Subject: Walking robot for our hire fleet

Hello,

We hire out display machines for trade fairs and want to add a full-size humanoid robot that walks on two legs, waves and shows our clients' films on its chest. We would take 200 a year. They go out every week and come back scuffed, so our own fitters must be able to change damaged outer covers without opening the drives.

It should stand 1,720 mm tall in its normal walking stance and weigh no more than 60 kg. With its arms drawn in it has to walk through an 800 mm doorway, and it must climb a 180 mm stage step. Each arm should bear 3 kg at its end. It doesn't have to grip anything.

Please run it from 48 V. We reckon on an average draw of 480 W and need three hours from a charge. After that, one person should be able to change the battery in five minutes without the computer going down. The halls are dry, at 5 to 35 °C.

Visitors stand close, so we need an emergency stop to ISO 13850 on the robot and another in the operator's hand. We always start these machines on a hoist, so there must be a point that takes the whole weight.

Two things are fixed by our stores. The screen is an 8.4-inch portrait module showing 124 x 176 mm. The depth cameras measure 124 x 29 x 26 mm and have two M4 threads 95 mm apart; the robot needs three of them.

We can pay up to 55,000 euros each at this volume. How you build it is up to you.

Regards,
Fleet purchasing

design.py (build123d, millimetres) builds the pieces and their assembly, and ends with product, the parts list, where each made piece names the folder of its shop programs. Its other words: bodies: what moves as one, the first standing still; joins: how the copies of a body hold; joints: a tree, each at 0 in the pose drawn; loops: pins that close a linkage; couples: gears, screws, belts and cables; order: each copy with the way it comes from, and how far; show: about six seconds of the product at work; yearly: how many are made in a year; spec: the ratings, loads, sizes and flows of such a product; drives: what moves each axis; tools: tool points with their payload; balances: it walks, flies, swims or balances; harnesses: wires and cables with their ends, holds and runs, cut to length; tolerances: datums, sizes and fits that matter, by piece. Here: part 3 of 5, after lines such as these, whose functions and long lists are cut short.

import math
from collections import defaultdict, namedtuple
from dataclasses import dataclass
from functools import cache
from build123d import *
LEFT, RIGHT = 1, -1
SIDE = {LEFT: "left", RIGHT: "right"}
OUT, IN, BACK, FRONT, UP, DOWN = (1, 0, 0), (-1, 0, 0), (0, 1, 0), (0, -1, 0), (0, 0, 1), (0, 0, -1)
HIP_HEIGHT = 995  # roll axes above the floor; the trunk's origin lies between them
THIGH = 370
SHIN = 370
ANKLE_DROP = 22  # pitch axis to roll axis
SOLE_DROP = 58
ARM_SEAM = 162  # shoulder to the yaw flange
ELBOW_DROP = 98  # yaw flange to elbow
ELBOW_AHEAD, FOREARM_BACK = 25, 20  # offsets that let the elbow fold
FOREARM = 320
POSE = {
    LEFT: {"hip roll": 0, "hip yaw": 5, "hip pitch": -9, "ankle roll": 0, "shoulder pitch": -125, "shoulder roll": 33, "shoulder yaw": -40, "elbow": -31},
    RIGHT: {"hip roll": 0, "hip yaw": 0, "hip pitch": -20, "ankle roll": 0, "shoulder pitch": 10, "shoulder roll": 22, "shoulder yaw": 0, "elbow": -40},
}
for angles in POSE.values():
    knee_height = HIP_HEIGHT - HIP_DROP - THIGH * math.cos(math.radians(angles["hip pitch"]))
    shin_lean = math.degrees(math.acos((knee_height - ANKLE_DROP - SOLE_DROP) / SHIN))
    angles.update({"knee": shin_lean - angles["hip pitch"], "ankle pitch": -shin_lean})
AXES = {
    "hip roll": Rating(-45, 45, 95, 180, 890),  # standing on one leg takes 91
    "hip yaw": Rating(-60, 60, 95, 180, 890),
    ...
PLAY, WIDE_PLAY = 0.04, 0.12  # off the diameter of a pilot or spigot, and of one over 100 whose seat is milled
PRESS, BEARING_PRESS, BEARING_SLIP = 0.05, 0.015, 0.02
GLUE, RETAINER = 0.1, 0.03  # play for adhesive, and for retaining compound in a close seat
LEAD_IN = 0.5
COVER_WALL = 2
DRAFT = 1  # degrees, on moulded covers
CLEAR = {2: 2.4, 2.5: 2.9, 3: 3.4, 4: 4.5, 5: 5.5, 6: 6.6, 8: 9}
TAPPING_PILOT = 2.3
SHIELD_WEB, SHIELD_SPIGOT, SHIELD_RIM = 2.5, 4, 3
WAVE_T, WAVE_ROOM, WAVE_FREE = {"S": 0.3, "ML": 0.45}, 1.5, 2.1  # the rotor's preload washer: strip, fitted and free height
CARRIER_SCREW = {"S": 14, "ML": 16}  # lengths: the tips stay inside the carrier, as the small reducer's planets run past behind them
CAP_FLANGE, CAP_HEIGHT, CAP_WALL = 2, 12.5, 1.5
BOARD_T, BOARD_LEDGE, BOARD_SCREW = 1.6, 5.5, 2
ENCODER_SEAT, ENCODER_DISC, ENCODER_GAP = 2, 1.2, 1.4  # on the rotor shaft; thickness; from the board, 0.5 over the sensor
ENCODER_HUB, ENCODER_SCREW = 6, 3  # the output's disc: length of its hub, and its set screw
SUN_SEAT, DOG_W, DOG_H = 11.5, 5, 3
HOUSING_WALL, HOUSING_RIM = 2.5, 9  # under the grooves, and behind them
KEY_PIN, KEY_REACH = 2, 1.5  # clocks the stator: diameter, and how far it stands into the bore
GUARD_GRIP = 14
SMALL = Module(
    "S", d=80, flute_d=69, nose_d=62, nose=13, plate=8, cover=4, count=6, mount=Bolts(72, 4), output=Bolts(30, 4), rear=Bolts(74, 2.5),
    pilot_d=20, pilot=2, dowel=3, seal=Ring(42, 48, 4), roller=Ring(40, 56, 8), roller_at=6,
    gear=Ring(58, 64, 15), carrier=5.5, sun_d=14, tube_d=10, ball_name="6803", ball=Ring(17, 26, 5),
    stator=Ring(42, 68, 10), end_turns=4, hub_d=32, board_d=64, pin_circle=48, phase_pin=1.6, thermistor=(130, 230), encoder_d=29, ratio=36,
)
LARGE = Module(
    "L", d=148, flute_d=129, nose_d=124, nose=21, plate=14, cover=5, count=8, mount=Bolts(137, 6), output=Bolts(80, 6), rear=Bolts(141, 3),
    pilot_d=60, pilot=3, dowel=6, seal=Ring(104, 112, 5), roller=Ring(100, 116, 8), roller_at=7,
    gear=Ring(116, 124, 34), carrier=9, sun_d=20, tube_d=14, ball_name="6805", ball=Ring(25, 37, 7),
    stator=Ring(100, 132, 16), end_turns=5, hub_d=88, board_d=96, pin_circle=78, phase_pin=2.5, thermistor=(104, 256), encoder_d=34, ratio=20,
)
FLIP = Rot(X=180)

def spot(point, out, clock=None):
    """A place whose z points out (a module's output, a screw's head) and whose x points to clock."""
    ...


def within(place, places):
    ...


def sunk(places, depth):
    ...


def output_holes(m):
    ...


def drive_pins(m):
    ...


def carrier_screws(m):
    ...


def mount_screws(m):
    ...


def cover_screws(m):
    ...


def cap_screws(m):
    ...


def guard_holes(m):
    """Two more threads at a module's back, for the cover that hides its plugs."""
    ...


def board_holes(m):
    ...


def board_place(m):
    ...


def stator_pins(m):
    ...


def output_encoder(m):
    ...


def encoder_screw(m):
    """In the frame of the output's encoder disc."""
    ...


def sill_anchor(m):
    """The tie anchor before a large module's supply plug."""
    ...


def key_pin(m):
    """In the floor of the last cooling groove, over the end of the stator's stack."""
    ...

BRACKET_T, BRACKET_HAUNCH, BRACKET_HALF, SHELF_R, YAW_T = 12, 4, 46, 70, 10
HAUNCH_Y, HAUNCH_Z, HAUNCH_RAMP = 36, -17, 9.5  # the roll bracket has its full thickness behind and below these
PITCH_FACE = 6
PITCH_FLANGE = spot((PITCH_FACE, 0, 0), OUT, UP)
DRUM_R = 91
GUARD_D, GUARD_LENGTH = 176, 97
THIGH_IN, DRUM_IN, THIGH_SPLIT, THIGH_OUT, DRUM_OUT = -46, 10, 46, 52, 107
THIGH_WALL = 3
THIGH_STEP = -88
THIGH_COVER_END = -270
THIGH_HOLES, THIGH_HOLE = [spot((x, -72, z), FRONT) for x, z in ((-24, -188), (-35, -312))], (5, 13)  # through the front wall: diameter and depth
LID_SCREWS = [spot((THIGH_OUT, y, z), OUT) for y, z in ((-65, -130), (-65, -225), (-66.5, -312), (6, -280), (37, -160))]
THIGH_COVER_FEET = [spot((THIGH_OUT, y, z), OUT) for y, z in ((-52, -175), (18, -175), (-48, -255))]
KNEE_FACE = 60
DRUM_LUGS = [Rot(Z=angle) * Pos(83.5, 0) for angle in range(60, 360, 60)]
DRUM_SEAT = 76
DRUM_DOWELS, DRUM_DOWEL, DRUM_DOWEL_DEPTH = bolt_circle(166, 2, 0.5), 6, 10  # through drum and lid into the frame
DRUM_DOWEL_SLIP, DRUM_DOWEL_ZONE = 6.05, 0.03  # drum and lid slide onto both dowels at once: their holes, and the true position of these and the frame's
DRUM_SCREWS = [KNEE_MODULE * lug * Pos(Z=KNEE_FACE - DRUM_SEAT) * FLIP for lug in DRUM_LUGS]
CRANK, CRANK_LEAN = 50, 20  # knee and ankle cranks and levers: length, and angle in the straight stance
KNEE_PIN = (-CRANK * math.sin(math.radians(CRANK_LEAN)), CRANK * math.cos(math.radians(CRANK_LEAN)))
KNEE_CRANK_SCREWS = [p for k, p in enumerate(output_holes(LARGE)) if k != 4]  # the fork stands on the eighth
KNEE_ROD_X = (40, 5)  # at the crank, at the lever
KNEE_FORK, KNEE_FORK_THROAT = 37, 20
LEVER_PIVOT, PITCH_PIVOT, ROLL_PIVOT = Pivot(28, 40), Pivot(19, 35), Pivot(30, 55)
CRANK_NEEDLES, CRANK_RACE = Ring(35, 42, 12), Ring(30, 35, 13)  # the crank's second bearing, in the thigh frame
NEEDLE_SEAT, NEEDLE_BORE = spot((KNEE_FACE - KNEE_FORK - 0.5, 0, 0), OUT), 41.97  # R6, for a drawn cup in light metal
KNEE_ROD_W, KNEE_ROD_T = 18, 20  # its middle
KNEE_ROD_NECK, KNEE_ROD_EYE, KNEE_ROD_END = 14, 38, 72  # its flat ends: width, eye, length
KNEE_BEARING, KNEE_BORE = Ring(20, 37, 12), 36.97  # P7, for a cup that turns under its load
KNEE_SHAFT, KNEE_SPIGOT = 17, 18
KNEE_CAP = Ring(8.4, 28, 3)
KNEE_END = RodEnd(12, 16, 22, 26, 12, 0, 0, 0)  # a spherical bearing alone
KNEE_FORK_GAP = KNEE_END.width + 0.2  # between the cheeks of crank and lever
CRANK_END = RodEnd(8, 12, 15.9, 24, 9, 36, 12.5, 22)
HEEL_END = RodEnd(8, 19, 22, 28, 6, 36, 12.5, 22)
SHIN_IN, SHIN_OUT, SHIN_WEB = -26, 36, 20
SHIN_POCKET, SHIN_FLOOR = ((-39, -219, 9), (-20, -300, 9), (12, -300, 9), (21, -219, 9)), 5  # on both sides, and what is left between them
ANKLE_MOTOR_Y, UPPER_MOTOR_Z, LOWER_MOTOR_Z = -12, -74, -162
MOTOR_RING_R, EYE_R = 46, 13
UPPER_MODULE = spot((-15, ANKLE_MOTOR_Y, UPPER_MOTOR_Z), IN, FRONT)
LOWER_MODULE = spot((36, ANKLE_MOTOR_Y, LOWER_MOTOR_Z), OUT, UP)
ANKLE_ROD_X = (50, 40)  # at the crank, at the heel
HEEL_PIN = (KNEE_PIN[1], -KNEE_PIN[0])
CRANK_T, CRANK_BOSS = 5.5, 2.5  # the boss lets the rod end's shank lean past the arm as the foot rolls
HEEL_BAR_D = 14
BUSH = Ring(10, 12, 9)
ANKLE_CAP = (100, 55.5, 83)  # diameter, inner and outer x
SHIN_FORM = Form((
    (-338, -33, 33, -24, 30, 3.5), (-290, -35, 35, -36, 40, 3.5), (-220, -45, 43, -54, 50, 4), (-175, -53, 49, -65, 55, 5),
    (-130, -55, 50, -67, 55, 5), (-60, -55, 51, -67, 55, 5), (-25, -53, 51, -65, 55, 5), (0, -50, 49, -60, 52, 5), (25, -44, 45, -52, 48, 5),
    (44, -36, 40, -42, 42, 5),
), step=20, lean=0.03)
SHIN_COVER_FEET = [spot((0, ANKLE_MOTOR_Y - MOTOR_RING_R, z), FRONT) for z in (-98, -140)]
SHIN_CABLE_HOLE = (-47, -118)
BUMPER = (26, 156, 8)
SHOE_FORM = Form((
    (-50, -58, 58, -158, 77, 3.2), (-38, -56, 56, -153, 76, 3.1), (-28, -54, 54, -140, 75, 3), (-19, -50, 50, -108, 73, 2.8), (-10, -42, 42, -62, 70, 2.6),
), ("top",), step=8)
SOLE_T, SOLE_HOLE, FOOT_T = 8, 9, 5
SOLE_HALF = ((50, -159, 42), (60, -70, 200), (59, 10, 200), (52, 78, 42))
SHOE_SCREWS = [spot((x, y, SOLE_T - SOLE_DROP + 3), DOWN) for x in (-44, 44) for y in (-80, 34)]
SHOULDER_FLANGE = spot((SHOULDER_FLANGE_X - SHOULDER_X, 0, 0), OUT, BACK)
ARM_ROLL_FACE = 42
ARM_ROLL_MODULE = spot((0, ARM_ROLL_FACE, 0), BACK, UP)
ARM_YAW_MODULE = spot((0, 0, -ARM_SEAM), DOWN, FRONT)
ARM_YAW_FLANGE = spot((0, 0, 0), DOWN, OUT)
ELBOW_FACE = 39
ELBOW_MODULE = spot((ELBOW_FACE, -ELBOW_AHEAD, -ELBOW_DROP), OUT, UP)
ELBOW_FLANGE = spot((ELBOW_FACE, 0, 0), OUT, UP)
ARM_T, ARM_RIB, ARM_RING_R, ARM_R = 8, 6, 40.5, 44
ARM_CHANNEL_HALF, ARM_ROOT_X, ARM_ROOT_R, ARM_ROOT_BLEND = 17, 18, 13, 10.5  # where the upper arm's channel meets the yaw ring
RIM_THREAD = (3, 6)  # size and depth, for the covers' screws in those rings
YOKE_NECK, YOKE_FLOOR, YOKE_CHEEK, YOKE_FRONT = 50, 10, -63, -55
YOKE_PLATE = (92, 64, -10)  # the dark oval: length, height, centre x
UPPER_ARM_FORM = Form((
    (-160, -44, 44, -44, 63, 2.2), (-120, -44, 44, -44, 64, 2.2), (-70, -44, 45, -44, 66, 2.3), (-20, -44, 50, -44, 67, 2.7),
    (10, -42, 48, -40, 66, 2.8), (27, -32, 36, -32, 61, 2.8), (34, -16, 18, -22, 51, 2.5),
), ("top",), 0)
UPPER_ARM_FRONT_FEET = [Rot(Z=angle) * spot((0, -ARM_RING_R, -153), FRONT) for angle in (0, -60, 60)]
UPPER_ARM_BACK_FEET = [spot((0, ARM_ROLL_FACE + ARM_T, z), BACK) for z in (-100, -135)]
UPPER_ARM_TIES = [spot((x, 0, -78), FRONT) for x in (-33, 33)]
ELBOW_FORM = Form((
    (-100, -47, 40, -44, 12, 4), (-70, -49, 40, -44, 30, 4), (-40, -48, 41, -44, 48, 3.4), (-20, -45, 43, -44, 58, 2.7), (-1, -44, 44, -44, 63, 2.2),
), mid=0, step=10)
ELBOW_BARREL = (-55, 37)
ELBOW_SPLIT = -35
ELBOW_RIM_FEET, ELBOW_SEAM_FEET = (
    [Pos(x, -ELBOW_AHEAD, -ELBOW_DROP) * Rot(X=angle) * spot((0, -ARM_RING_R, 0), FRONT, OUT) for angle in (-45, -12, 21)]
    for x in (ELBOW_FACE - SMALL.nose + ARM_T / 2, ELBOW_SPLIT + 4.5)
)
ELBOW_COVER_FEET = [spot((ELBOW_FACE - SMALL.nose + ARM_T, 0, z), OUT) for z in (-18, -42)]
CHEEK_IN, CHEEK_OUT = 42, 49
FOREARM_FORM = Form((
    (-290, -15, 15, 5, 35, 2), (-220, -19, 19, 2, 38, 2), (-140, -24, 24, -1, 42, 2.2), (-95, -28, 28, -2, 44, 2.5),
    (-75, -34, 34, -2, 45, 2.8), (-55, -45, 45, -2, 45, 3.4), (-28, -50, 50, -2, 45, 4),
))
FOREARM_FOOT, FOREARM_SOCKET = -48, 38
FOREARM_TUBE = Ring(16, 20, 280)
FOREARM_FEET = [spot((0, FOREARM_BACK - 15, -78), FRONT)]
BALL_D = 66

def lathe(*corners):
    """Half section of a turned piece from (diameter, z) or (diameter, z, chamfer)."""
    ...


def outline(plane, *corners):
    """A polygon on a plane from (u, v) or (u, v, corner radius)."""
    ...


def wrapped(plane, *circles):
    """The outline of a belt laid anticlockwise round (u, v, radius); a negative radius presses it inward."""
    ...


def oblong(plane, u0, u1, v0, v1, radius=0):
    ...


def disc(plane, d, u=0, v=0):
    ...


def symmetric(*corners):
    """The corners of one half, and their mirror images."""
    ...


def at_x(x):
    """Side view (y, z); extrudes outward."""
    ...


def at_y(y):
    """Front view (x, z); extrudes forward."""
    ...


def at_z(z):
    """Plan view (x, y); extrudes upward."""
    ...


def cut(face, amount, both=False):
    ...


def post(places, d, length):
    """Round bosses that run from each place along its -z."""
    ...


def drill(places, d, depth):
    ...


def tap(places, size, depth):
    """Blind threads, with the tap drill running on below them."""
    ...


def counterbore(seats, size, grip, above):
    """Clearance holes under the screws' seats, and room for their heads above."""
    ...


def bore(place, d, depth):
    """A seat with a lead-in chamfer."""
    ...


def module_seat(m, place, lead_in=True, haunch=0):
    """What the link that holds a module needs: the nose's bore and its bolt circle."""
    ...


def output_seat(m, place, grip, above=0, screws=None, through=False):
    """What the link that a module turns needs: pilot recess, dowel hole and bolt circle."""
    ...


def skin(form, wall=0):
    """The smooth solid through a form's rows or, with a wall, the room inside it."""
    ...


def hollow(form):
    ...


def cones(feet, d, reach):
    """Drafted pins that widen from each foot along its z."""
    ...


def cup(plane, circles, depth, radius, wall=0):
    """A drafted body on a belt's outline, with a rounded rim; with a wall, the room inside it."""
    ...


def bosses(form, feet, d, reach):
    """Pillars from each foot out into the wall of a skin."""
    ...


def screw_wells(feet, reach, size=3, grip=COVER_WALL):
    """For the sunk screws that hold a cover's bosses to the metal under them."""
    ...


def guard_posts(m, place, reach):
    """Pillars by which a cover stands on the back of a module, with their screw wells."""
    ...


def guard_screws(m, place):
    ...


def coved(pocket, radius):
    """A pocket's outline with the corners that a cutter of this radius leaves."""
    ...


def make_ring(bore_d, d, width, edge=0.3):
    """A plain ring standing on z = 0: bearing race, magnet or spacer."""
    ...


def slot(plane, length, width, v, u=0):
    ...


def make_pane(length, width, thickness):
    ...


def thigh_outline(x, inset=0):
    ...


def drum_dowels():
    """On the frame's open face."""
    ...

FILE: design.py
def make_thigh_frame():
    """A tub, open to the outside: shallow in the drum where the crank turns, deep below it where the rod runs."""
    floor, top = THIGH_IN + THIGH_WALL, at_x(THIGH_SPLIT)
    threads = sunk(LID_SCREWS, THIGH_OUT - THIGH_SPLIT) + sunk(DRUM_SCREWS, DRUM_SEAT - THIGH_SPLIT)
    knee_opening = outline(top, (-100, -322), (-100, -420), (60, -420), (60, -290), (-10, -290))
    lugs = [disc(top, 10, y, z) for _, y, z in (p.position for p in LID_SCREWS)]
    lugs += [wrapped(top, (y, z, r), (1.2 * y, 1.2 * z, r)) for places, r in ((DRUM_SCREWS, 5), (drum_dowels(), 7)) for _, y, z in (p.position for p in places)]
    inside = thigh_outline(THIGH_SPLIT, THIGH_WALL) + knee_opening - lugs
    above_step = lambda plane, wall: [oblong(plane, -100, 100, THIGH_STEP - wall, 100), disc(plane, 2 * (DRUM_R + 5 + wall))]
    with BuildPart() as part:
        extrude(thigh_outline(DRUM_IN), THIGH_SPLIT - DRUM_IN)
        extrude(thigh_outline(THIGH_IN) - above_step(at_x(THIGH_IN), 0), DRUM_IN - THIGH_IN)
        extrude(disc(at_x(PITCH_FACE), 100), DRUM_IN - PITCH_FACE)
        cut(coved(inside - above_step(top, THIGH_WALL), 10.5), floor - THIGH_SPLIT)
        cut(coved(inside - oblong(top, -110, 100, -430, -122), 10.5), DRUM_IN + 4 - THIGH_SPLIT)
        extrude(disc(at_x(DRUM_IN), 98), 8)
        post([NEEDLE_SEAT], CRANK_NEEDLES.d + 10, CRANK_NEEDLES.width)
        extrude(disc(at_x(floor), 30, 0, -THIGH), SHIN_IN - 10 - floor)
        output_seat(LARGE, PITCH_FLANGE, 6, 6)
        bore(NEEDLE_SEAT, NEEDLE_BORE, CRANK_NEEDLES.width)
        drill([NEEDLE_SEAT], CRANK_NEEDLES.d - 3, CRANK_NEEDLES.width + 2)
        bore(spot((THIGH_IN, 0, -THIGH), IN), KNEE_SHAFT, 10)
        drill(drum_dowels(), DRUM_DOWEL, DRUM_DOWEL_DEPTH)
        drill(drum_dowels(), DRUM_DOWEL - 0.2, DRUM_DOWEL_DEPTH + 1.5)
        tap(threads, 5, 12)
        drill(THIGH_HOLES, *THIGH_HOLE)
    return part.part


def make_thigh_lid():
    inner, thickness = at_x(THIGH_SPLIT), THIGH_OUT - THIGH_SPLIT
    access = Vector(*KNEE_PIN).rotate(Axis.Z, 36)
    with BuildPart() as part:
        extrude(thigh_outline(THIGH_SPLIT), thickness)
        cut(disc(inner, LARGE.d + 1), thickness)
        cut(outline(inner, (-54, -92, 11), (-54, -162, 11), (24, -162, 11), (42, -92, 11)), thickness)
        cut(outline(inner, (-54, -188, 11), (-54, -243, 11), (2, -243, 11), (16, -188, 11)), thickness)
        cut(disc(inner, 24, access.X, access.Y - THIGH), thickness)  # the knee rod's pin goes in here
        cut(disc(inner, KNEE_SHAFT, 0, -THIGH), thickness)
        drill(sunk(drum_dowels(), -thickness), DRUM_DOWEL_SLIP, thickness)
        drill(LID_SCREWS + sunk(DRUM_SCREWS, DRUM_SEAT - THIGH_OUT), CLEAR[5], thickness)
        drill(THIGH_COVER_FEET, 3, thickness)
    return part.part


def make_knee_drum():
    """Holds the knee module off the thigh's lid. Drawn in the module's frame."""
    height, seat = KNEE_FACE + LARGE.nose - THIGH_OUT, at_z(-LARGE.nose)
    with BuildPart() as part:
        extrude(disc(seat, LARGE.d + 8), height)
        for lug in DRUM_LUGS + DRUM_DOWELS:
            extrude(lug * wrapped(seat, (0, 0, 5.2), (-9, 14, 0), (-9, -14, 0)), height)
        roots = [edge for edge in part.edges().filter_by(Axis.Z) if abs(edge.center().Y) > 1 and math.hypot(edge.center().X, edge.center().Y) < LARGE.d / 2 + 4.1]
        fillet(roots, 10.5)
        cut(disc(at_z(LARGE.plate - LARGE.nose), LARGE.d + 1), height)
        module_seat(LARGE, Location())
        drill(sunk(DRUM_LUGS, LARGE.nose - height), CLEAR[5], height)
        drill(sunk(DRUM_DOWELS, LARGE.nose - height), DRUM_DOWEL_SLIP, height)
        cut(disc(seat, 2 * DRUM_R) - disc(seat, LARGE.d + 7), LARGE.nose + KNEE_FACE - DRUM_SEAT)
    return part.part


def make_knee_crank():
    """Near the straight knee the rod pulls 17 kN. So the crank has two cheeks, joined by a bridge, and the far one has a journal that runs in the thigh frame."""
    near = KNEE_FACE - KNEE_ROD_X[0] - KNEE_FORK_GAP / 2
    far, end = near + KNEE_FORK_GAP, KNEE_FORK + CRANK_RACE.width
    with BuildPart() as part:
        extrude(wrapped(at_z(0), (0, 0, 48), (-CRANK, 0, 13), (-54, -28, 6)), 8)
        extrude(wrapped(at_z(0), (0, 0, 19), (-36, 17, -8.2), (-CRANK, 0, 13), (-54, -28, 6), (0, -24, 6)), KNEE_FORK)
        revolve(lathe((0, KNEE_FORK), (CRANK_RACE.bore + PRESS, KNEE_FORK), (CRANK_RACE.bore + PRESS, end), (0, end)))
        cut(oblong(at_y(-KNEE_FORK_THROAT), -70, 30, near, far), -50)
        cut(outline(at_y(-4), (-42, near), (30, near), (30, far + 7), (-42, far)), -30)  # the rod slants inward
        output_seat(LARGE, Location(), 6, 2, KNEE_CRANK_SCREWS)
        drill([Pos(Z=end)], 20, end)
        bore(Pos(-CRANK, 0, KNEE_FORK), KNEE_END.bore, KNEE_FORK)
    return part.part


def make_knee_rod():
    """In one piece, along x. Its ends are slim where they pass the crank's journal and the knee's sleeve."""
    length, half, neck = Vector(KNEE_SPAN).length, KNEE_ROD_W / 2, KNEE_ROD_NECK / 2
    face, middle = at_z(-KNEE_END.thick / 2), length / 2
    flank = (KNEE_ROD_END, -half, 0), (length - KNEE_ROD_END, -half, 0), (length - 50, -neck - 30, -30), (length - 33, -neck - 30, -30), (length, 0, KNEE_ROD_EYE / 2)
    flank += (length - 33, neck + 30, -30), (length - 50, neck + 30, -30)
    with BuildPart() as part:
        extrude(wrapped(face, *flank, *[(length - x, -y, r) for x, y, r in flank]), KNEE_END.thick)
        with Locations((middle, 0)):
            Box(length - 2 * KNEE_ROD_END, KNEE_ROD_W, KNEE_ROD_T)
        for x in (0, length):
            bore(Pos(x, 0, KNEE_END.thick / 2), KNEE_END.eye - BEARING_PRESS, KNEE_END.thick)
    return part.part


def make_rod_bearing():
    with BuildPart() as part:
        add(Pos(Z=-KNEE_END.thick / 2) * make_ring(KNEE_END.bore, KNEE_END.eye, KNEE_END.thick))
        Sphere(KNEE_END.ball / 2 + 0.02, mode=Mode.SUBTRACT)
    return part.part


def make_knee_shaft():
    length, d = THIGH_OUT - THIGH_IN - 0.3, KNEE_SHAFT - PLAY / 2
    with BuildPart() as part:
        revolve(lathe((0, KNEE_CAP.width), (KNEE_CAP.d, KNEE_CAP.width, 1), (KNEE_CAP.d, 0), (d, 0), (d, -length, 1), (0, -length)))
        drill([Pos(Z=KNEE_CAP.width)], 8, 70)
        tap([Pos(Z=-length) * FLIP], 8, 16)
    return part.part

def make_knee_spacer():
    """Its spigot is pressed into the bearing and centres the sleeve; its flange shields the rollers, and its chamfer leads it into the thigh."""
    length, d = THIGH_SPLIT - SHIN_OUT, KNEE_BEARING.bore + BEARING_PRESS
    with BuildPart() as part:
        revolve(lathe(
            (KNEE_SHAFT, -KNEE_SPIGOT, LEAD_IN), (d, -KNEE_SPIGOT, LEAD_IN), (d, 0), (25, 0), (25, 0.5), (42, 0.5), (42, 2, 0.5),
            (25, 2), (25, length, 1), (KNEE_SHAFT, length, LEAD_IN),
        ))
    return part.part


def make_rod_end(end):
    """The eye, with its tapped shank along +x."""
    with BuildPart() as part:
        Cylinder(end.eye / 2, end.thick)
        chamfer(part.edges().filter_by(GeomType.CIRCLE), 1)
        neck = min(end.thick - 0.5, end.shank)
        revolve(Rot(Y=90) * lathe((0, 0), (neck, 0), (neck, end.eye / 2), (end.shank, end.eye / 2 + 4), (end.shank, end.reach, 0.8), (0, end.reach)), Axis.X)
        Sphere(end.ball / 2 + 0.02, mode=Mode.SUBTRACT)
        drill([spot((end.reach, 0, 0), OUT)], end.bore, end.reach - end.rod_at + 3)
    return part.part


def make_rod_end_ball(end):
    with BuildPart() as part:
        Sphere(end.ball / 2)
        Box(end.eye, end.eye, end.width, mode=Mode.INTERSECT)
        Cylinder(end.bore / 2, end.width, mode=Mode.SUBTRACT)
    return part.part


def thigh_cover_body(wall=0):
    out, low, end = DRUM_OUT + wall, THIGH_OUT + 10 - wall, THIGH_COVER_END + wall
    flare = outline(at_y(100), (THIGH_OUT, 100), (out, 100), (out, -55 + 4 * wall, 60), (low, -135, 110), (low, end + 0.5), (THIGH_OUT, end))
    with BuildPart() as body:
        extrude(thigh_outline(THIGH_OUT, wall), DRUM_OUT - THIGH_OUT + 5, taper=0.6 * DRAFT)
        extrude(flare, 200, mode=Mode.INTERSECT)
    return body.part


def thigh_openings():
    """For the knee's guard, and for the ankle cable on its way in and out."""
    way_out = outline(at_z(THIGH_COVER_END - 2), (THIGH_OUT, -27), (THIGH_OUT + 7.5, -26, 2), (THIGH_OUT + 7.5, -14, 2), (THIGH_OUT, -13))
    return [*cones([spot((THIGH_OUT + 20, 0, 0), OUT)], GUARD_D + 0.4, 40), *cones([spot((THIGH_OUT + 12, 0, -94), OUT)], 24, 50), Solid.extrude(way_out, (0, 0, 6))]


def make_thigh_cover():
    """Wraps the knee drum, flares down into the thigh, and hides the ankle cable."""
    with BuildPart() as part:
        add(thigh_cover_body())
        add(thigh_cover_body(COVER_WALL), mode=Mode.SUBTRACT)
        add(cones(THIGH_COVER_FEET, 9.5, 9.5))
        screw_wells(THIGH_COVER_FEET, 20)
        add(thigh_openings(), mode=Mode.SUBTRACT)
    return part.part


# ---------------------------------------------------------------- shin, ankle and foot
def shin_outline():
    upper, lower = (ANKLE_MOTOR_Y, UPPER_MOTOR_Z, MOTOR_RING_R), (ANKLE_MOTOR_Y, LOWER_MOTOR_Z, MOTOR_RING_R)
    return wrapped(at_x(-SHIN_WEB / 2), upper, lower, (0, -SHIN, EYE_R), lower)


def bumper_place():
    """The middle of the bumper, on the shin's sloping front edge."""
    edge = shin_outline().edges().filter_by(GeomType.LINE).sort_by(Axis.Z)[:2].sort_by(Axis.Y)[0]
    along = edge.tangent_at()
    return spot(edge.position_at(0.41) + Vector(SHIN_WEB / 2, 0, 0), along.cross(Vector(OUT)), along)


def make_shin_frame():
    """Forked head with the knee's lever, seats for two modules that face opposite ways, and an I-beam that turns solid above the ankle's eye, where the hip's yaw twists it most."""
    half, rod, lower = SHIN_WEB / 2, KNEE_ROD_X[1], LOWER_MODULE.position.X - SMALL.nose
    near, far = rod - KNEE_FORK_GAP / 2, rod + KNEE_FORK_GAP / 2
    with BuildPart() as part:
        extrude(shin_outline(), SHIN_WEB)
        extrude(outline(at_x(-half), (-34, -14), (-52, -52), (28, -52), (22, -14)), SHIN_WEB)
        extrude(wrapped(at_x(SHIN_IN), (*KNEE_PIN, 14), (-30, -26, 5), (18, -26, 5), (0, 0, 24)), SHIN_OUT - SHIN_IN)
        extrude(disc(at_x(0), 2 * MOTOR_RING_R, ANKLE_MOTOR_Y, LOWER_MOTOR_Z), lower + SMALL.plate)
        cut(disc(at_x(lower), SMALL.d + 2, ANKLE_MOTOR_Y, LOWER_MOTOR_Z), -40)
        cut(disc(at_x(UPPER_MODULE.position.X + SMALL.nose), SMALL.d + 2, ANKLE_MOTOR_Y, UPPER_MOTOR_Z), 40)
        fork = outline(at_y(0), (near, 70), (near, 34), (near - 4, 28, 6), (near - 4, -13, 6), (far + 7, -13, 6), (far + 7, 31, 6), (far, 39), (far, 70))
        cut(fork, 50, both=True)
        cut(oblong(at_y(KNEE_PIN[0] + 9), rod, far + 2, 30, 70), -40)  # the rod slants outward
        for side in SIDE:
            cut(outline(at_x(side * SHIN_FLOOR / 2), *SHIN_POCKET), side * half)
        for module in (UPPER_MODULE, LOWER_MODULE):
            module_seat(SMALL, module)
        for x, out in ((SHIN_IN, IN), (SHIN_OUT, OUT)):
            bore(spot((x, 0, 0), out), KNEE_BORE, KNEE_BEARING.width)
            bore(spot((out[0] * half, 0, -SHIN), out), BUSH.d, half)
        cut(disc(at_x(0), KNEE_BEARING.d - 4), 50, both=True)
        cut(disc(at_x(0), 12, *SHIN_CABLE_HOLE), half, both=True)
        cut(disc(at_x(rod), 10, *KNEE_PIN), -40)
        cut(disc(at_x(LEVER_PIVOT.head), KNEE_END.bore, *KNEE_PIN), -LEVER_PIVOT.length)
        cut(disc(at_x(LEVER_PIVOT.head), 19, *KNEE_PIN), 40)
        tap(SHIN_COVER_FEET, 3, 7)
    return part.part


def shin_notches():
    """Room for the thigh's cheeks, between which the kneecap passes, and for the ankle cap."""
    knee = Solid.extrude(outline(at_x(-70), (20, -38), (20, 60), (-35, 60), (-35, -30, 16)), (140, 0, 0))
    cheeks = [Solid.extrude(outline(at_x(x), (-20, -26), (-20, 60), (-84, 60)), (way, 0, 0)) for x, way in ((THIGH_IN + THIGH_WALL + 2, -25), (THIGH_SPLIT - 2, 25))]
    r = ANKLE_CAP[0] / 2 - 2
    cap = Solid.extrude(wrapped(at_x(20), (ANKLE_MOTOR_Y, UPPER_MOTOR_Z, r), (20, UPPER_MOTOR_Z, r + 1.5)), (40, 0, 0))
    return [knee, *cheeks, cap]


def make_shin_cover():
    width, length, _ = BUMPER
    with BuildPart() as part:
        add(hollow(SHIN_FORM))
        bosses(SHIN_FORM, SHIN_COVER_FEET, 10, 20)
        split(bisect_by=at_y(4), keep=Keep.TOP)
        for notch in shin_notches():
            add(notch, mode=Mode.SUBTRACT)
        cut(oblong(at_y(0), -width / 2 - 1.5, width / 2 + 1.5, -360, bumper_place().position.Z + length / 2 + 1, 10), 80)
        screw_wells(SHIN_COVER_FEET, 20)
    return part.part


def make_ankle_cap():
    """Over the back of the upper ankle module. Drawn in the module's frame."""
    d, mouth, end = ANKLE_CAP[0], *(UPPER_MODULE.position.X - x for x in ANKLE_CAP[1:])
    with BuildPart() as part:
        extrude(disc(at_z(end), d), mouth - end)
        fillet(part.faces().sort_by(Axis.Z)[0].edges(), 6)
        offset(amount=-COVER_WALL, openings=part.faces().sort_by(Axis.Z)[-1])
        for side in SIDE:
            extrude(oblong(at_z(end + 1), -5.5, 5.5, side * 34.2, side * 42, 1), -end - SMALL.back_at - 1)
        screw_wells(guard_holes(SMALL), 30, SMALL.rear.size, GUARD_GRIP)
        cut(oblong(at_y(0), -25, -6, mouth - 18, mouth + 6, 5), d, both=True)  # cable way, for either leg
    return part.part


def make_ankle_crank(module):
    """As tall as it takes to reach the rod's plane from its module."""
    height = ANKLE_ROD_X[0] - CRANK_END.width / 2 - abs(module.position.X)
    face = height - CRANK_BOSS
    with BuildPart() as part:
        extrude(disc(at_z(0), 42), face)
        extrude(wrapped(at_z(face - CRANK_T), (0, 0, 21), (-CRANK, 0, 9)), CRANK_T)
        extrude(disc(at_z(face), 11, -CRANK), CRANK_BOSS)
        output_seat(SMALL, Location(), 4, face - 4, through=True)
        drill([Pos(-CRANK, 0, height)], 8, CRANK_T + CRANK_BOSS)
    return part.part


def make_rod(d, length, hole=0):
    with BuildPart() as part:
        extrude(disc(at_z(0), d), length)
        if hole:
            drill([Pos(Z=length)], hole, length)
    return part.part


def make_ankle_cross():
    """Two ears for the pitch pin, and a barrel for the roll pin below them."""
    gap, floor, outer = SHIN_WEB / 2 + 1, -EYE_R - 1.5, PITCH_PIVOT.head
    inner = outer - PITCH_PIVOT.length - 12
    with BuildPart() as part:
        extrude(wrapped(at_x(inner), (0, 0, 11), (-19, -12, 0), (-19, -32, 0), (19, -32, 0), (19, -12, 0)), outer - inner)
        front = outline(at_y(0), (inner, 12), (inner, -14, 6), (-7, -32, 6), (7, -32, 6), (outer, -18, 6), (outer, 12))
        extrude(front, 20, both=True, mode=Mode.INTERSECT)
        cut(outline(at_y(0), (-gap, 12), (-gap, floor, 4.2), (gap, floor, 4.2), (gap, 12)), 20, both=True)
        cut(disc(at_x(outer), BUSH.bore), -PITCH_PIVOT.length)
        cut(disc(at_x(0), 8), inner)
        for out in (FRONT, BACK):
            bore(spot((0, 19 * out[1], -ANKLE_DROP), out), BUSH.d, 19)
    return part.part


def make_bush():
    with BuildPart() as part:
        revolve(lathe((BUSH.bore, 0.9), (18, 0.9), (18, 0), (BUSH.d, 0), (BUSH.d, 1 - BUSH.width, 0.3), (BUSH.bore, 1 - BUSH.width)))
    return part.part


def make_foot_plate():
    """Sole plate with a spine: a lug before and behind the cross, and the heel's lever."""
    under, heel = SOLE_T - SOLE_DROP, (HEEL_PIN[0], HEEL_PIN[1] + ANKLE_DROP)
    side = at_x(-10)
    with BuildPart() as part:
        extrude(outline(at_z(under), *symmetric((36, -146, 24), (51, -80, 60), (51, 10, 60), (49, 36, 30), (36, 66, 20))), FOOT_T)
        spine = outline(
            side, (-136, under), (-ROLL_PIVOT.head, -20, 7), (-ROLL_PIVOT.head, 10, 2), (-20, 10), (-20, -19, 7), (20, -19, 7), (20, 10),
            (heel[0] - 8, heel[1] + 12, 11), (heel[0] + 20, heel[1] + 12, 11), (36, 4, 12), (36, -12, 20), (50, under + FOOT_T, 7), (58, under + FOOT_T), (58, under),
        )
        extrude(spine - slot(side, 70, 13, -32, -6), 20)
        cut(disc(at_y(-ROLL_PIVOT.head), BUSH.bore), -ROLL_PIVOT.length)
        cut(disc(at_y(0), 8), -42)
        bore(spot((10, *heel), OUT), HEEL_BAR_D, 20)
        counterbore(SHOE_SCREWS, 3, FOOT_T, 3)
    return part.part


def make_heel_bar():
    half, seat = ANKLE_ROD_X[1] - HEEL_END.width / 2, HEEL_BAR_D + PRESS
    with BuildPart() as part:
        revolve(lathe(
            (0, half), (11, half), (13, half - 5), (13, 12), (17, 12, LEAD_IN), (17, 10), (seat, 10), (seat, -10),
            (13, -12), (13, 5 - half), (11, -half), (0, -half),
        ))
        tap([Pos(Z=half), Pos(Z=-half) * FLIP], 8, 16)
    return part.part


def make_shoe():
    feet = [p * FLIP for p in sunk(SHOE_SCREWS, FOOT_T - 3)]
    with BuildPart() as part:
        add(hollow(SHOE_FORM))
        bosses(SHOE_FORM, feet, 6.5, 40)
        cut(oblong(at_z(-30), -29, 29, -48, 58, 16), 40)  # collar
        drill(sunk(SHOE_SCREWS, FOOT_T - 3), TAPPING_PILOT, 22)
    return part.part


def make_sole():
    with BuildPart() as part:
        extrude(outline(at_z(0), *symmetric(*SOLE_HALF)), SOLE_T)
        drill([Pos(p.position.X, p.position.Y, SOLE_T) for p in SHOE_SCREWS], SOLE_HOLE, SOLE_T)
    return part.part


# ---------------------------------------------------------------- arm
def make_shoulder_yoke():
    """A hollow neck on the pitch flange, and behind it the ring that holds the roll module."""
    root, half, back = SHOULDER_FLANGE.position.X, YOKE_NECK / 2, ARM_ROLL_FACE - SMALL.nose + SMALL.plate
    with BuildPart() as part:
        extrude(disc(at_x(root), YOKE_NECK), YOKE_CHEEK - root)
        extrude(wrapped(at_x(YOKE_CHEEK), (0, 0, half), (back, -half, 0), (back, half, 0)), ARM_T)
        ring = wrapped(at_y(back), (0, 0, ARM_RING_R), (-52, half + 20, -20), (YOKE_CHEEK, half, 0), (YOKE_CHEEK, -half, 0), (-52, -half - 20, -20))
        extrude(ring, SMALL.plate)
        cut(disc(at_x(root + YOKE_FLOOR), 40), 40)
        output_seat(SMALL, SHOULDER_FLANGE, YOKE_FLOOR, through=True)
        module_seat(SMALL, ARM_ROLL_MODULE)
    return part.part


def yoke_body(wall=0):
    mouth = ARM_ROLL_FACE - SMALL.nose + SMALL.plate
    return cup(at_y(mouth), ((0, 0, ARM_R + 0.5), (-53, 20, 15), (-53, -20, 15)), mouth - YOKE_FRONT, 6, wall)


def yoke_notch():
    return Solid.extrude(wrapped(at_x(-72), (0, 0, YOKE_NECK / 2 + 0.5), (50, 0, YOKE_NECK / 2 + 3)), (12, 0, 0))


def make_yoke_cover():
    with BuildPart() as part:
        add(yoke_body())
        add([yoke_body(COVER_WALL), yoke_notch()], mode=Mode.SUBTRACT)
        guard_posts(SMALL, ARM_ROLL_MODULE, ARM_ROLL_FACE - SMALL.back_at - YOKE_FRONT - 1.8)
    return part.part


def make_yoke_plate():
    """Leaves the cover's two screws free."""
    length, height, centre = YOKE_PLATE
    with BuildPart() as part:
        add(make_pane(length, height, 1.5))
        drill([Pos(side * SMALL.rear.circle / 2 - centre, 0, 1.5) for side in SIDE], 7, 1.5)
    return part.part


def make_upper_arm_bracket():
    """A channel from the roll flange down the back of the arm to the ring that holds the yaw module. The ring's root is wide, as two screws pass through it."""
    back, under = ARM_ROLL_FACE + ARM_T, SMALL.nose - SMALL.plate - ARM_SEAM
    half, top = ARM_CHANNEL_HALF, under + SMALL.plate
    ring = wrapped(at_z(under), (0, 0, ARM_RING_R), *[(side * ARM_ROOT_X, back - ARM_ROOT_R, ARM_ROOT_R) for side in SIDE])
    with BuildPart() as part:
        extrude(outline(at_y(back), *symmetric((ARM_RING_R, under), (ARM_RING_R, top), (half, top, ARM_ROOT_BLEND), (half, under + 20))), ARM_T)
        extrude(ring, 20, mode=Mode.INTERSECT)
        extrude(wrapped(at_y(back + ARM_RIB), (0, 0, 22), (-half, under + 20, 0), (-half, under, 0), (half, under, 0), (half, under + 20, 0)), ARM_T + ARM_RIB)
        cut(disc(at_y(back), 39) + oblong(at_y(back), -8.5, 8.5, under - 1, 0), -ARM_RIB)
        extrude(ring, SMALL.plate)
        cut(oblong(at_y(back), -7, 7, -72, -42, 6.5), ARM_T)  # cable way
        output_seat(SMALL, ARM_ROLL_MODULE, ARM_T, through=True)
        module_seat(SMALL, ARM_YAW_MODULE, lead_in=False)
        drill(UPPER_ARM_BACK_FEET, 3, ARM_T)
        tap(UPPER_ARM_FRONT_FEET, *RIM_THREAD)
    return part.part


def make_upper_arm_cover(front):
    feet = UPPER_ARM_FRONT_FEET if front else UPPER_ARM_BACK_FEET
    with BuildPart() as part:
        add(hollow(UPPER_ARM_FORM))
        split(bisect_by=at_y(0), keep=Keep.TOP if front else Keep.BOTTOM)
        cut(outline(at_y(ARM_ROLL_FACE), (-70, -64), (8, -49, 50), (80, -8), (80, 60), (-70, 60)), 100)
        bosses(UPPER_ARM_FORM, sunk(feet, 0.5 * front), 10, 25)
        bosses(UPPER_ARM_FORM, UPPER_ARM_TIES if front else [p * FLIP for p in UPPER_ARM_TIES], 9.5, 70)
        screw_wells(feet, 25)
        if front:
            cut(disc(at_z(-ARM_SEAM), 2 * ARM_RING_R), 20)
            screw_wells(UPPER_ARM_TIES, 50)
            cut(disc(at_y(-20), 20, 10, -64), 40)  # the yaw module's plugs are seen and reached here
        else:
            drill(UPPER_ARM_TIES, TAPPING_PILOT, 12)
    return part.part


def make_elbow_bracket():
    outer = ELBOW_FACE - SMALL.nose + SMALL.plate
    with BuildPart() as part:
        extrude(wrapped(at_z(-ARM_T), (0, 0, 22), (outer - ARM_T, -17, 0), (outer, -17, 0), (outer, 17, 0), (outer - ARM_T, 17, 0)), ARM_T)
        strap = wrapped(at_x(outer - ARM_T), (17, 0, 0), (-17, 0, 0), (-28, -45, -11), (-ELBOW_AHEAD, -ELBOW_DROP, ARM_RING_R), (38, -54, -30), (17, -ARM_T, 0))
        extrude(strap, ARM_T)
        output_seat(SMALL, ARM_YAW_FLANGE, ARM_T, through=True)
        module_seat(SMALL, ELBOW_MODULE)
        drill(ELBOW_COVER_FEET, 3, ARM_T)
        tap(ELBOW_RIM_FEET, *RIM_THREAD)
    return part.part


def make_elbow_cover(outer):
    def barrel(wall):
        inner, end = ELBOW_BARREL[0] + wall, ELBOW_BARREL[1] - wall
        section = outline(Plane.XY, (inner, 0), (inner, ARM_R - wall, 14 - wall), (end, ARM_R - wall), (end, 0))
        return Pos(0, -ELBOW_AHEAD, -ELBOW_DROP) * Solid.revolve(section, 360, Axis.X)

    with BuildPart() as part:
        add([skin(ELBOW_FORM), barrel(0)])
        add(barrel(COVER_WALL), mode=Mode.SUBTRACT)
        add(skin(ELBOW_FORM, COVER_WALL), mode=Mode.SUBTRACT)
        cut(disc(at_x(20), 2 * ARM_RING_R + 2, -ELBOW_AHEAD, -ELBOW_DROP), 30)
        split(bisect_by=at_x(ELBOW_SPLIT), keep=Keep.TOP if outer else Keep.BOTTOM)
        if outer:
            bosses(ELBOW_FORM, ELBOW_COVER_FEET, 10, 20)
            screw_wells(ELBOW_COVER_FEET, 20)
            add(cones(sunk(ELBOW_RIM_FEET, 0.5), 9, 2.5) + cones(ELBOW_SEAM_FEET, 8.6, 2))
            cut(disc(at_x(20), 2 * ARM_RING_R, -ELBOW_AHEAD, -ELBOW_DROP), 30)
            screw_wells(ELBOW_RIM_FEET + ELBOW_SEAM_FEET, 5)
        else:
            for foot in ELBOW_SEAM_FEET:  # tongues under the seam
                extrude(foot * outline(at_y(4), (3.5, 0), (-4.8, 0), (-4.8, 2), (-10, 2), (-10, -5.5, 2), (3.5, -5.5, 1)), 8)
            drill(ELBOW_SEAM_FEET, TAPPING_PILOT, 5.5)
            guard_posts(SMALL, ELBOW_MODULE, ELBOW_FACE - SMALL.back_at - ELBOW_BARREL[0] - 6)
    return part.part


def make_forearm_bracket():
    """A cheek on the elbow flange, and a foot that reaches under the elbow to the tube's socket."""
    front, back, under = FOREARM_BACK - 15, FOREARM_BACK + 15, FOREARM_FOOT - 11
    with BuildPart() as part:
        extrude(disc(at_x(ELBOW_FACE), 42), CHEEK_IN - ELBOW_FACE)
        extrude(wrapped(at_x(CHEEK_IN), (0, 0, 24), (front - 11, FOREARM_FOOT + 1, -11), (front, FOREARM_FOOT, 0), (back, FOREARM_FOOT, 0)), CHEEK_OUT - CHEEK_IN)
        bottom = FOREARM_FOOT - FOREARM_SOCKET
        extrude(outline(at_y(back), (-14, FOREARM_FOOT), (-14, bottom, 2), (14, bottom, 2), (14, under, 9), (CHEEK_OUT, under, 10), (CHEEK_OUT, FOREARM_FOOT)), back - front)
        bore(spot((0, FOREARM_BACK, bottom), DOWN), FOREARM_TUBE.d + GLUE, FOREARM_SOCKET - 2)
        output_seat(SMALL, ELBOW_FLANGE, 6, 4)
        drill([spot((CHEEK_OUT, 0, 0), OUT)] + FOREARM_FEET, 3, 10)
    return part.part


def make_forearm_sleeve():
    with BuildPart() as part:
        add(hollow(FOREARM_FORM))
        bosses(FOREARM_FORM, FOREARM_FEET, 10, 15)
        cut(disc(at_x(0), 2 * ARM_R + 4), 70, both=True)
        cut(oblong(at_x(0), FOREARM_BACK - 17, FOREARM_BACK + 16, FOREARM_FOOT - 12, 0), 70)
        screw_wells(FOREARM_FEET, 15)
    return part.part


def make_elbow_cap():
    with BuildPart() as part:
        revolve(outline(
            Plane.XY, (CHEEK_IN, 42), (51, 42, 6), (55, 16, 40), (55, 0), (CHEEK_OUT, 0), (CHEEK_OUT, 8),
            (CHEEK_OUT + 1, 8), (CHEEK_OUT + 0.5, 36), (CHEEK_IN + 4, 40), (CHEEK_IN, 40),
        ), Axis.X)
        cut(outline(at_x(CHEEK_IN), (-22, -14), (4, -50), (37, -50), (26, 0)), CHEEK_OUT - CHEEK_IN + 0.4)
        screw_wells([spot((CHEEK_OUT, 0, 0), OUT)], 10)
    return part.part


def make_ball_hand():
    wrist, tube_end = FOREARM + FOREARM_FORM.rows[0][0] - 0.5, FOREARM + FOREARM_FOOT - 2 - FOREARM_TUBE.width
    with BuildPart() as part:
        Sphere(BALL_D / 2)
        split(bisect_by=at_z(wrist), keep=Keep.BOTTOM)
        bore(Pos(Z=wrist), FOREARM_TUBE.d + GLUE, wrist - tube_end)
    return part.part


# ---------------------------------------------------------------- putting it together
PLACES, BODIES = defaultdict(list), defaultdict(list, trunk=[])
JOINS, JOINTS, LOOPS, COUPLES, DRIVES, TOOLS, HARNESSES, ORDER = [], [], [], [], [], [], [], []
THREADED = ("hip roll", "hip pitch", "knee crank", "shoulder pitch", "shoulder roll", "shoulder yaw")  # wires pass through these shafts
Fitted = namedtuple("Fitted", "link board cap grommet relief stator rotor")


def numbers(vector):
    return [round(v, 6) + 0.0 for v in vector]


@dataclass
class Link:
    """A body, the frame that its pieces are drawn in, and its hand: on the right, places are mirrored."""

    body: str
    frame: Location
    side: int = LEFT

    def hand(self, vector):
        x, y, z = vector
        return Vector(self.side * x, y, z)

    def point(self, point=(0, 0, 0)):
        return numbers((self.frame * Pos(self.hand(point))).position)

    def way(self, direction):
        return numbers((self.frame * Pos(self.hand(direction).normalized())).position - self.frame.position)

    def place(self, local=None):
        if local is None:
            return self.frame
        plane = Plane(local)
        return self.frame * spot(self.hand(plane.origin), self.hand(plane.z_dir), self.hand(plane.x_dir))

    def turned_over(self):
        """The same link, for a piece that serves on the right when it is turned upside down."""
        return self if self.side == LEFT else Link(self.body, self.frame * Rot(Y=180))

    def named(self, name):
        return f"{name} {SIDE[self.side]}"

    def add(self, piece, local=None):
        PLACES[piece].append(self.place(local))
        BODIES[self.body].append(f"{piece}-{len(PLACES[piece])}")
        return BODIES[self.body][-1]

    def step(self, steps, copies, way, travel):
        steps.append({"put": list(copies), "from": self.way(way), "travel": travel})

    def put(self, steps, piece, way=UP, travel=60, at=None, **joins):
        """Adds a copy and its step; press=, glue= and the like name what it is joined to."""
        copy = self.add(piece, at)
        self.step(steps, [copy], way, travel)
        JOINS.extend([copy, other, how] for how, other in joins.items())
        return copy

    def screw(self, steps, piece, seats, travel=None):
        copies = [self.add(piece, seat) for seat in seats]
        self.step(steps, copies, Plane(seats[0]).z_dir, travel or float(piece.rpartition("x")[2]) + 10)
        return copies

    def group(self, steps, name, inner, way, travel):
        steps.append({"group": name, "steps": inner})
        self.step(steps, ["@" + name], way, travel)

    def hinge(self, name, body, point, axis, angle=None):
        angle = POSE[self.side][name] if angle is None else angle
        turn = self.hand(axis) * self.side
        child = Link(self.named(body), self.frame * Pos(self.hand(point)) * Location((0, 0, 0), turn, angle), self.side)
        joint = {"name": self.named(name), "type": "hinge", "on": self.body, "moves": child.body, "at": self.point(point), "axis": self.way(self.hand(turn))}
        if name in AXES:
            joint["range"] = [round(AXES[name].low - angle, 1), round(AXES[name].high - angle, 1)]
        JOINTS.append(joint)
        return child


def fit_bearing(steps, name, inner, outer, at, way, travel, shaft=None, seat=None):
    """Both rings in one step, each on its own link."""
    rings = inner.add(f"{name} inner", at[0]), outer.add(f"{name} outer", at[-1])
    outer.step(steps, rings, way, travel)
    JOINS.extend([ring, other, "press"] for ring, other in zip(rings, (shaft, seat)) if other)
    return rings


def fit_stator(steps, case, m, housing):
    """Bonded in over the key pin; heavy phase pins get their sleeves."""
    stator = case.put(steps, f"Stator {m.tag}", DOWN, glue=housing)
    if m is not SMALL:
        sleeves = [case.add("Pin sleeve", board_place(m) * place * Pos(Z=-SHIELD_RIM - SHIELD_SPIGOT - 1)) for place, d in stator_pins(m) if d == m.phase_pin]
        case.step(steps, sleeves, DOWN, 15)
        JOINS.extend([sleeve, stator, "press"] for sleeve in sleeves)
    return stator

def fit_module(steps, m, axis, holder, place, driven, flange_place, travel=60, guard=None):
    """Builds a joint module aside, and bolts it into the link that holds it."""
    name, frame, tag, own, lid, guide = holder.named(axis), holder.place(place), m.tag, [], [], []
    case, rotor, output = Link(holder.body, frame), Link(f"{name} rotor", frame), Link(driven.body, driven.place(flange_place))
    behind = lambda depth, width: Pos(Z=-depth - width)
    ball, far = f"Bearing {m.ball_name}", m.length + 10

    # motor
    housing = case.put(own, f"Housing {tag}")
    case.put(own, f"Dowel {KEY_PIN}x6", OUT, 15, key_pin(m) * Pos(Z=-HOUSING_WALL - KEY_REACH), press=housing)
    if m is not LARGE:
        stator = fit_stator(own, case, m, housing)
    front, _ = fit_bearing(own, ball, rotor, case, [behind(m.front_ball_at, m.ball.width)], DOWN, 60, seat=housing)
    shaft = rotor.put(own, f"Rotor shaft {tag}", DOWN, press=front)
    magnets = rotor.put(own, f"Rotor magnets {tag}", DOWN, at=behind(m.stack_at, m.stator.width), glue=shaft)
    if m is LARGE:  # its terminal ring reaches in behind the magnets; the housing's bore guides it over them
        stator = fit_stator(own, case, m, housing)
    fit_bearing(own, ball, rotor, case, [behind(m.rear_ball_at, m.ball.width)], DOWN, 60, shaft=shaft)
    case.put(own, f"Wave washer {m.core}", DOWN, at=behind(m.rear_ball_at, m.ball.width + WAVE_ROOM / 2))
    shield = case.put(own, f"End shield {tag}", DOWN)

    # reducer and output
    ring, carrier, sun = case.add(f"Ring gear {tag}"), output.add(f"Planet carrier {tag}"), rotor.add(f"Sun gear {tag}", behind(m.wall_at, SUN_SEAT))
    case.step(own, [ring, carrier, sun], UP, 60)
    _, race = fit_bearing(own, f"Roller bearing {tag}", output, case, [behind(m.roller_at, m.roller.width)], UP, 30)
    flange = output.put(own, f"Output flange {tag}")
    output.screw(own, f"Cap screw M{m.dowel}x{CARRIER_SCREW[m.core]}", carrier_screws(m))
    output.put(own, f"Dowel {m.dowel}x{2 * m.dowel + 2}", at=drive_pins(m)[0] * Pos(Z=-m.dowel - 1), press=flange)
    cover = case.put(own, f"Front cover {tag}")
    JOINS.extend([[ring, housing, "glue"], [sun, shaft, "glue"], [race, cover, "glue"]])  # retaining compound
    case.screw(own, f"Cap screw M{m.rear.size}x6", cover_screws(m))
    case.put(own, f"Lip seal {tag}", at=behind(1.5, m.seal.width), press=cover)

    # encoders and driver
    tube = output.put(own, f"Encoder tube {tag}", DOWN, far, glue=flange)
    rotor.put(own, f"Rotor encoder ring {m.core}", DOWN, at=Pos(Z=ENCODER_GAP - m.board_at), glue=shaft)
    if m is not SMALL:
        case.put(own, "Heat pad", DOWN, at=board_place(m), glue=shield)
    board = case.put(own, f"Driver board {m.core}", DOWN, at=board_place(m), solder=stator)
    case.screw(own, "Cap screw M2x6", within(board_place(m), sunk(board_holes(m), -BOARD_T)))
    output.put(own, f"Output encoder ring {m.core}", DOWN, at=output_encoder(m))
    output.screw(own, f"Set screw M{ENCODER_SCREW}x{ENCODER_SCREW}", [output_encoder(m) * encoder_screw(m)], 4)
    cap = case.put(lid, f"Driver cap {tag}", DOWN)
    case.put(lid, f"Tube bush {m.core}", UP, 20, Pos(Z=CAP_WALL - m.length), press=cap)
    case.group(own, f"{name} cap", lid, DOWN, 60)
    case.screw(own, f"Cap screw M{m.rear.size}x10", cap_screws(m))
    grommet = relief = None
    if axis in THREADED:
        collar = case.put(guide, f"Guide collar {m.core}", DOWN, at=Pos(Z=-m.length), glue=cap)
        sleeve = case.put(guide, f"Cable guide {tag}", UP, 20, glue=collar)
        mouth = Link(holder.body, frame * Pos(Z=-m.length) * Rot(Z=180 * (axis == "knee crank")))
        grommet = mouth, mouth.put(guide, f"Grommet {tag}", DOWN, 10, press=sleeve)
        case.group(own, f"{name} guide", guide, DOWN, far)
    if guard:
        relief = anchor(case, sill_anchor(m), 3.8, own)
        case.put(own, guard, DOWN, far)
        screw_guard(own, case, m, Location())

    case.group(steps, f"{name} module", own, DOWN, travel)
    if axis == "hip yaw":
        screw_roll_bracket(steps, holder, m.mount.size, within(place, mount_screws(m)))
    else:
        case.screw(steps, f"Cap screw M{m.mount.size}x{5 * m.mount.size}", mount_screws(m))
    about = next(joint["axis"] for joint in JOINTS if joint["name"] == name)
    JOINTS.append({"name": rotor.body, "type": "hinge", "on": holder.body, "moves": rotor.body, "at": case.point(), "axis": about})
    COUPLES.append({"follows": rotor.body, "drive": name, "ratio": m.ratio, "between": [sun, carrier], "unit": True})
    return Fitted(case, board, cap, grommet, relief, stator, magnets)


def drive(link, name, fitted, together=None):
    rating = AXES[name]
    DRIVES.append({"joint": link.named(name), "by": [fitted.stator, fitted.rotor], "rated": rating.rated, "peak": rating.peak, "speed": rating.speed, "brake": False})
    if together:
        DRIVES[-1]["with"] = link.named(together)


def bolt_on(steps, link, m, flange, grip, length, holes=None):
    link.screw(steps, f"Cap screw M{m.output.size}x{length}", within(flange, sunk(holes or output_holes(m), -grip)))


def screw_roll_bracket(steps, link, size, seats):
    """The two screws of a circle that stand on the haunch are longer."""
    raised = [seat for seat in seats if seat.position.Y > HAUNCH_Y and seat.position.Z < HAUNCH_Z]
    link.screw(steps, f"Cap screw M{size}x25", [seat for seat in seats if seat not in raised])
    link.screw(steps, f"Cap screw M{size}x30", sunk(raised, -BRACKET_HAUNCH))


def screw_guard(steps, link, m, module):
    link.screw(steps, f"Cap screw M{m.rear.size}x25", guard_screws(m, module), 55)


def screw_cover(steps, link, feet, length=8):
    link.screw(steps, f"Button screw M3x{length}", sunk(feet, -COVER_WALL), 50)


def screw_round(steps, link, feet, piece="Button screw M3x6"):
    """Screws round a barrel, each from its own side."""
    for foot in sunk(feet, -COVER_WALL):
        link.screw(steps, piece, [foot])


def rod_length(span, first, second):
    return round(Vector(span).length - first.rod_at - second.rod_at)


def build_rod(link, piece, span, ends):
    """A rod from the link's origin along span, with a lock nut and a rod end at each end. ends: (name, size, link that carries the ball)."""
    steps, along = [], Vector(span).normalized()
    across, spare = along.cross(Vector(OUT)).cross(along), (Vector(span).length - rod_length(span, ends[0][1], ends[1][1])) / 2
    link.put(steps, piece, at=spot(along * spare, along))
    for (name, end, carrier), centre, inward in zip(ends, (Vector(), Vector(span)), (along, -along)):
        link.put(steps, f"Lock nut M{end.bore}", -inward, 40, spot(centre + inward * end.reach, inward, across.cross(along)))
        pair = link.add(f"{name} eye", spot(centre, across, inward)), Link(carrier.body, link.frame, link.side).add(f"{name} ball", spot(centre, OUT))
        link.step(steps, pair, -inward, 40)
    return steps


def build_knee_rod(link, carriers):
    steps, along = [], Vector(KNEE_SPAN).normalized()
    across = along.cross(Vector(OUT)).cross(along)
    rod = link.put(steps, "Knee rod", at=spot((0, 0, 0), across, along))
    for carrier, centre in zip(carriers, ((0, 0, 0), KNEE_SPAN)):
        fit_bearing(steps, "Knee rod bearing", Link(carrier.body, link.frame, link.side), link, [spot(centre, OUT), spot(centre, across, along)], across, 30, seat=rod)
    return steps


TRUNK = Link("trunk", Pos(Z=HIP_HEIGHT))
KNEE_SPAN = (KNEE_ROD_X[1] - KNEE_ROD_X[0], 0, -THIGH)
ANKLE_DRIVES = {"upper": (UPPER_MODULE, -1, "Ankle rod long"), "lower": (LOWER_MODULE, 1, "Ankle rod short")}  # module, side of its rod, rod
LINKS, FITTED = {}, {}


def ankle_span(module, out):
    return out * (ANKLE_ROD_X[1] - ANKLE_ROD_X[0]), -ANKLE_MOTOR_Y, -SHIN - module.position.Z


def build_lower_leg(thigh, shin):
    steps, side = [], shin.side
    cross = shin.hinge("ankle pitch", "ankle cross", (0, 0, -SHIN), OUT)
    foot = cross.hinge("ankle roll", "foot", (0, 0, -ANKLE_DROP), FRONT)
    frame = shin.put(steps, shin.named("Shin frame"))
    shaft = Link(thigh.body, shin.frame, side)
    for x, out in ((SHIN_IN, IN), (SHIN_OUT, OUT)):
        cone, _ = fit_bearing(steps, "Knee bearing", shaft, shin, [spot((x, 0, 0), out) * FLIP], out, 30, seat=frame)
        shaft.put(steps, "Knee spacer", out, 30, spot((x, 0, 0), out), press=cone)
        if out == IN:
            shaft.put(steps, "Knee sleeve", OUT, 70, spot((x + KNEE_BEARING.width, 0, 0), OUT))  # chosen by length, it sets the bearings' play
        shin.put(steps, "Ankle bush", out, 30, spot((out[0] * SHIN_WEB / 2, 0, -SHIN), out), press=frame)

    block = cross.put(steps, "Ankle cross", DOWN, at=Location())
    for out in (FRONT, BACK):
        cross.put(steps, "Ankle bush", out, 30, spot((0, 19 * out[1], -ANKLE_DROP), out), press=block)
    cross.screw(steps, f"Shoulder screw 10x{PITCH_PIVOT.length}", [spot((PITCH_PIVOT.head, 0, 0), OUT)], 60)

    shoe, heel = [], Vector(0, HEEL_PIN[0], HEEL_PIN[1] + ANKLE_DROP)
    plate = foot.put(shoe, "Foot plate")
    foot.put(shoe, "Shoe", UP, 120)
    foot.screw(shoe, "Tapping screw 2.9x13", SHOE_SCREWS)
    foot.put(shoe, "Sole", DOWN, at=spot((0, 0, -SOLE_DROP), UP, foot.hand(OUT)), glue=plate)
    Link(foot.body, foot.frame).put(shoe, "Heel bar", OUT, 70, spot(heel, OUT), press=plate)
    foot.group(steps, foot.body, shoe, DOWN, 70)
    foot.screw(steps, f"Shoulder screw 10x{ROLL_PIVOT.length}", [spot((0, -ROLL_PIVOT.head, 0), FRONT)], 80)

    for level, (module, out, piece) in ANKLE_DRIVES.items():
        angle, name = POSE[side]["ankle pitch"], f"{level} ankle crank"
        crank = shin.hinge(name, name, (0, ANKLE_MOTOR_Y, module.position.Z), OUT, angle)
        flange = spot((module.position.X, 0, 0), (out, 0, 0), (0, -HEEL_PIN[0], -HEEL_PIN[1]))
        FITTED[level, side] = fit_module(steps, SMALL, name, shin, module, crank, flange)
        crank.put(steps, f"Ankle crank {level}", (out, 0, 0), 30, flange)
        bolt_on(steps, crank, SMALL, flange, 4, 12)
        LINKS[name, side] = crank
    for level, (module, out, piece) in ANKLE_DRIVES.items():
        crank, name, span = LINKS[f"{level} ankle crank", side], f"{level} ankle rod", ankle_span(module, out)
        rod = crank.hinge(name, name, (out * ANKLE_ROD_X[0], *HEEL_PIN), OUT, -POSE[side]["ankle pitch"])
        JOINTS[-1].update(type="ball")
        LOOPS.append({"between": [rod.body, foot.body], "type": "ball", "at": rod.point(span), "axis": rod.way(OUT)})
        rod.group(steps, rod.body, build_rod(rod, piece, span, [("Crank rod end", CRANK_END, crank), ("Heel rod end", HEEL_END, foot)]), (out, 0, 0), 30)
        crank.screw(steps, "Button screw M8x20", [spot((out * (ANKLE_ROD_X[0] + CRANK_END.width / 2), *HEEL_PIN), (out, 0, 0))])
        foot.screw(steps, "Button screw M8x30", [spot(heel + Vector(out * (ANKLE_ROD_X[1] + HEEL_END.width / 2), 0, 0), (out, 0, 0))])
    drive(shin, "ankle pitch", FITTED["upper", side], "ankle roll")
    drive(shin, "ankle roll", FITTED["lower", side], "ankle pitch")
    shin.put(steps, "Shin bumper", FRONT, 30, bumper_place(), glue=frame)
    LINKS["foot", side] = foot
    return steps
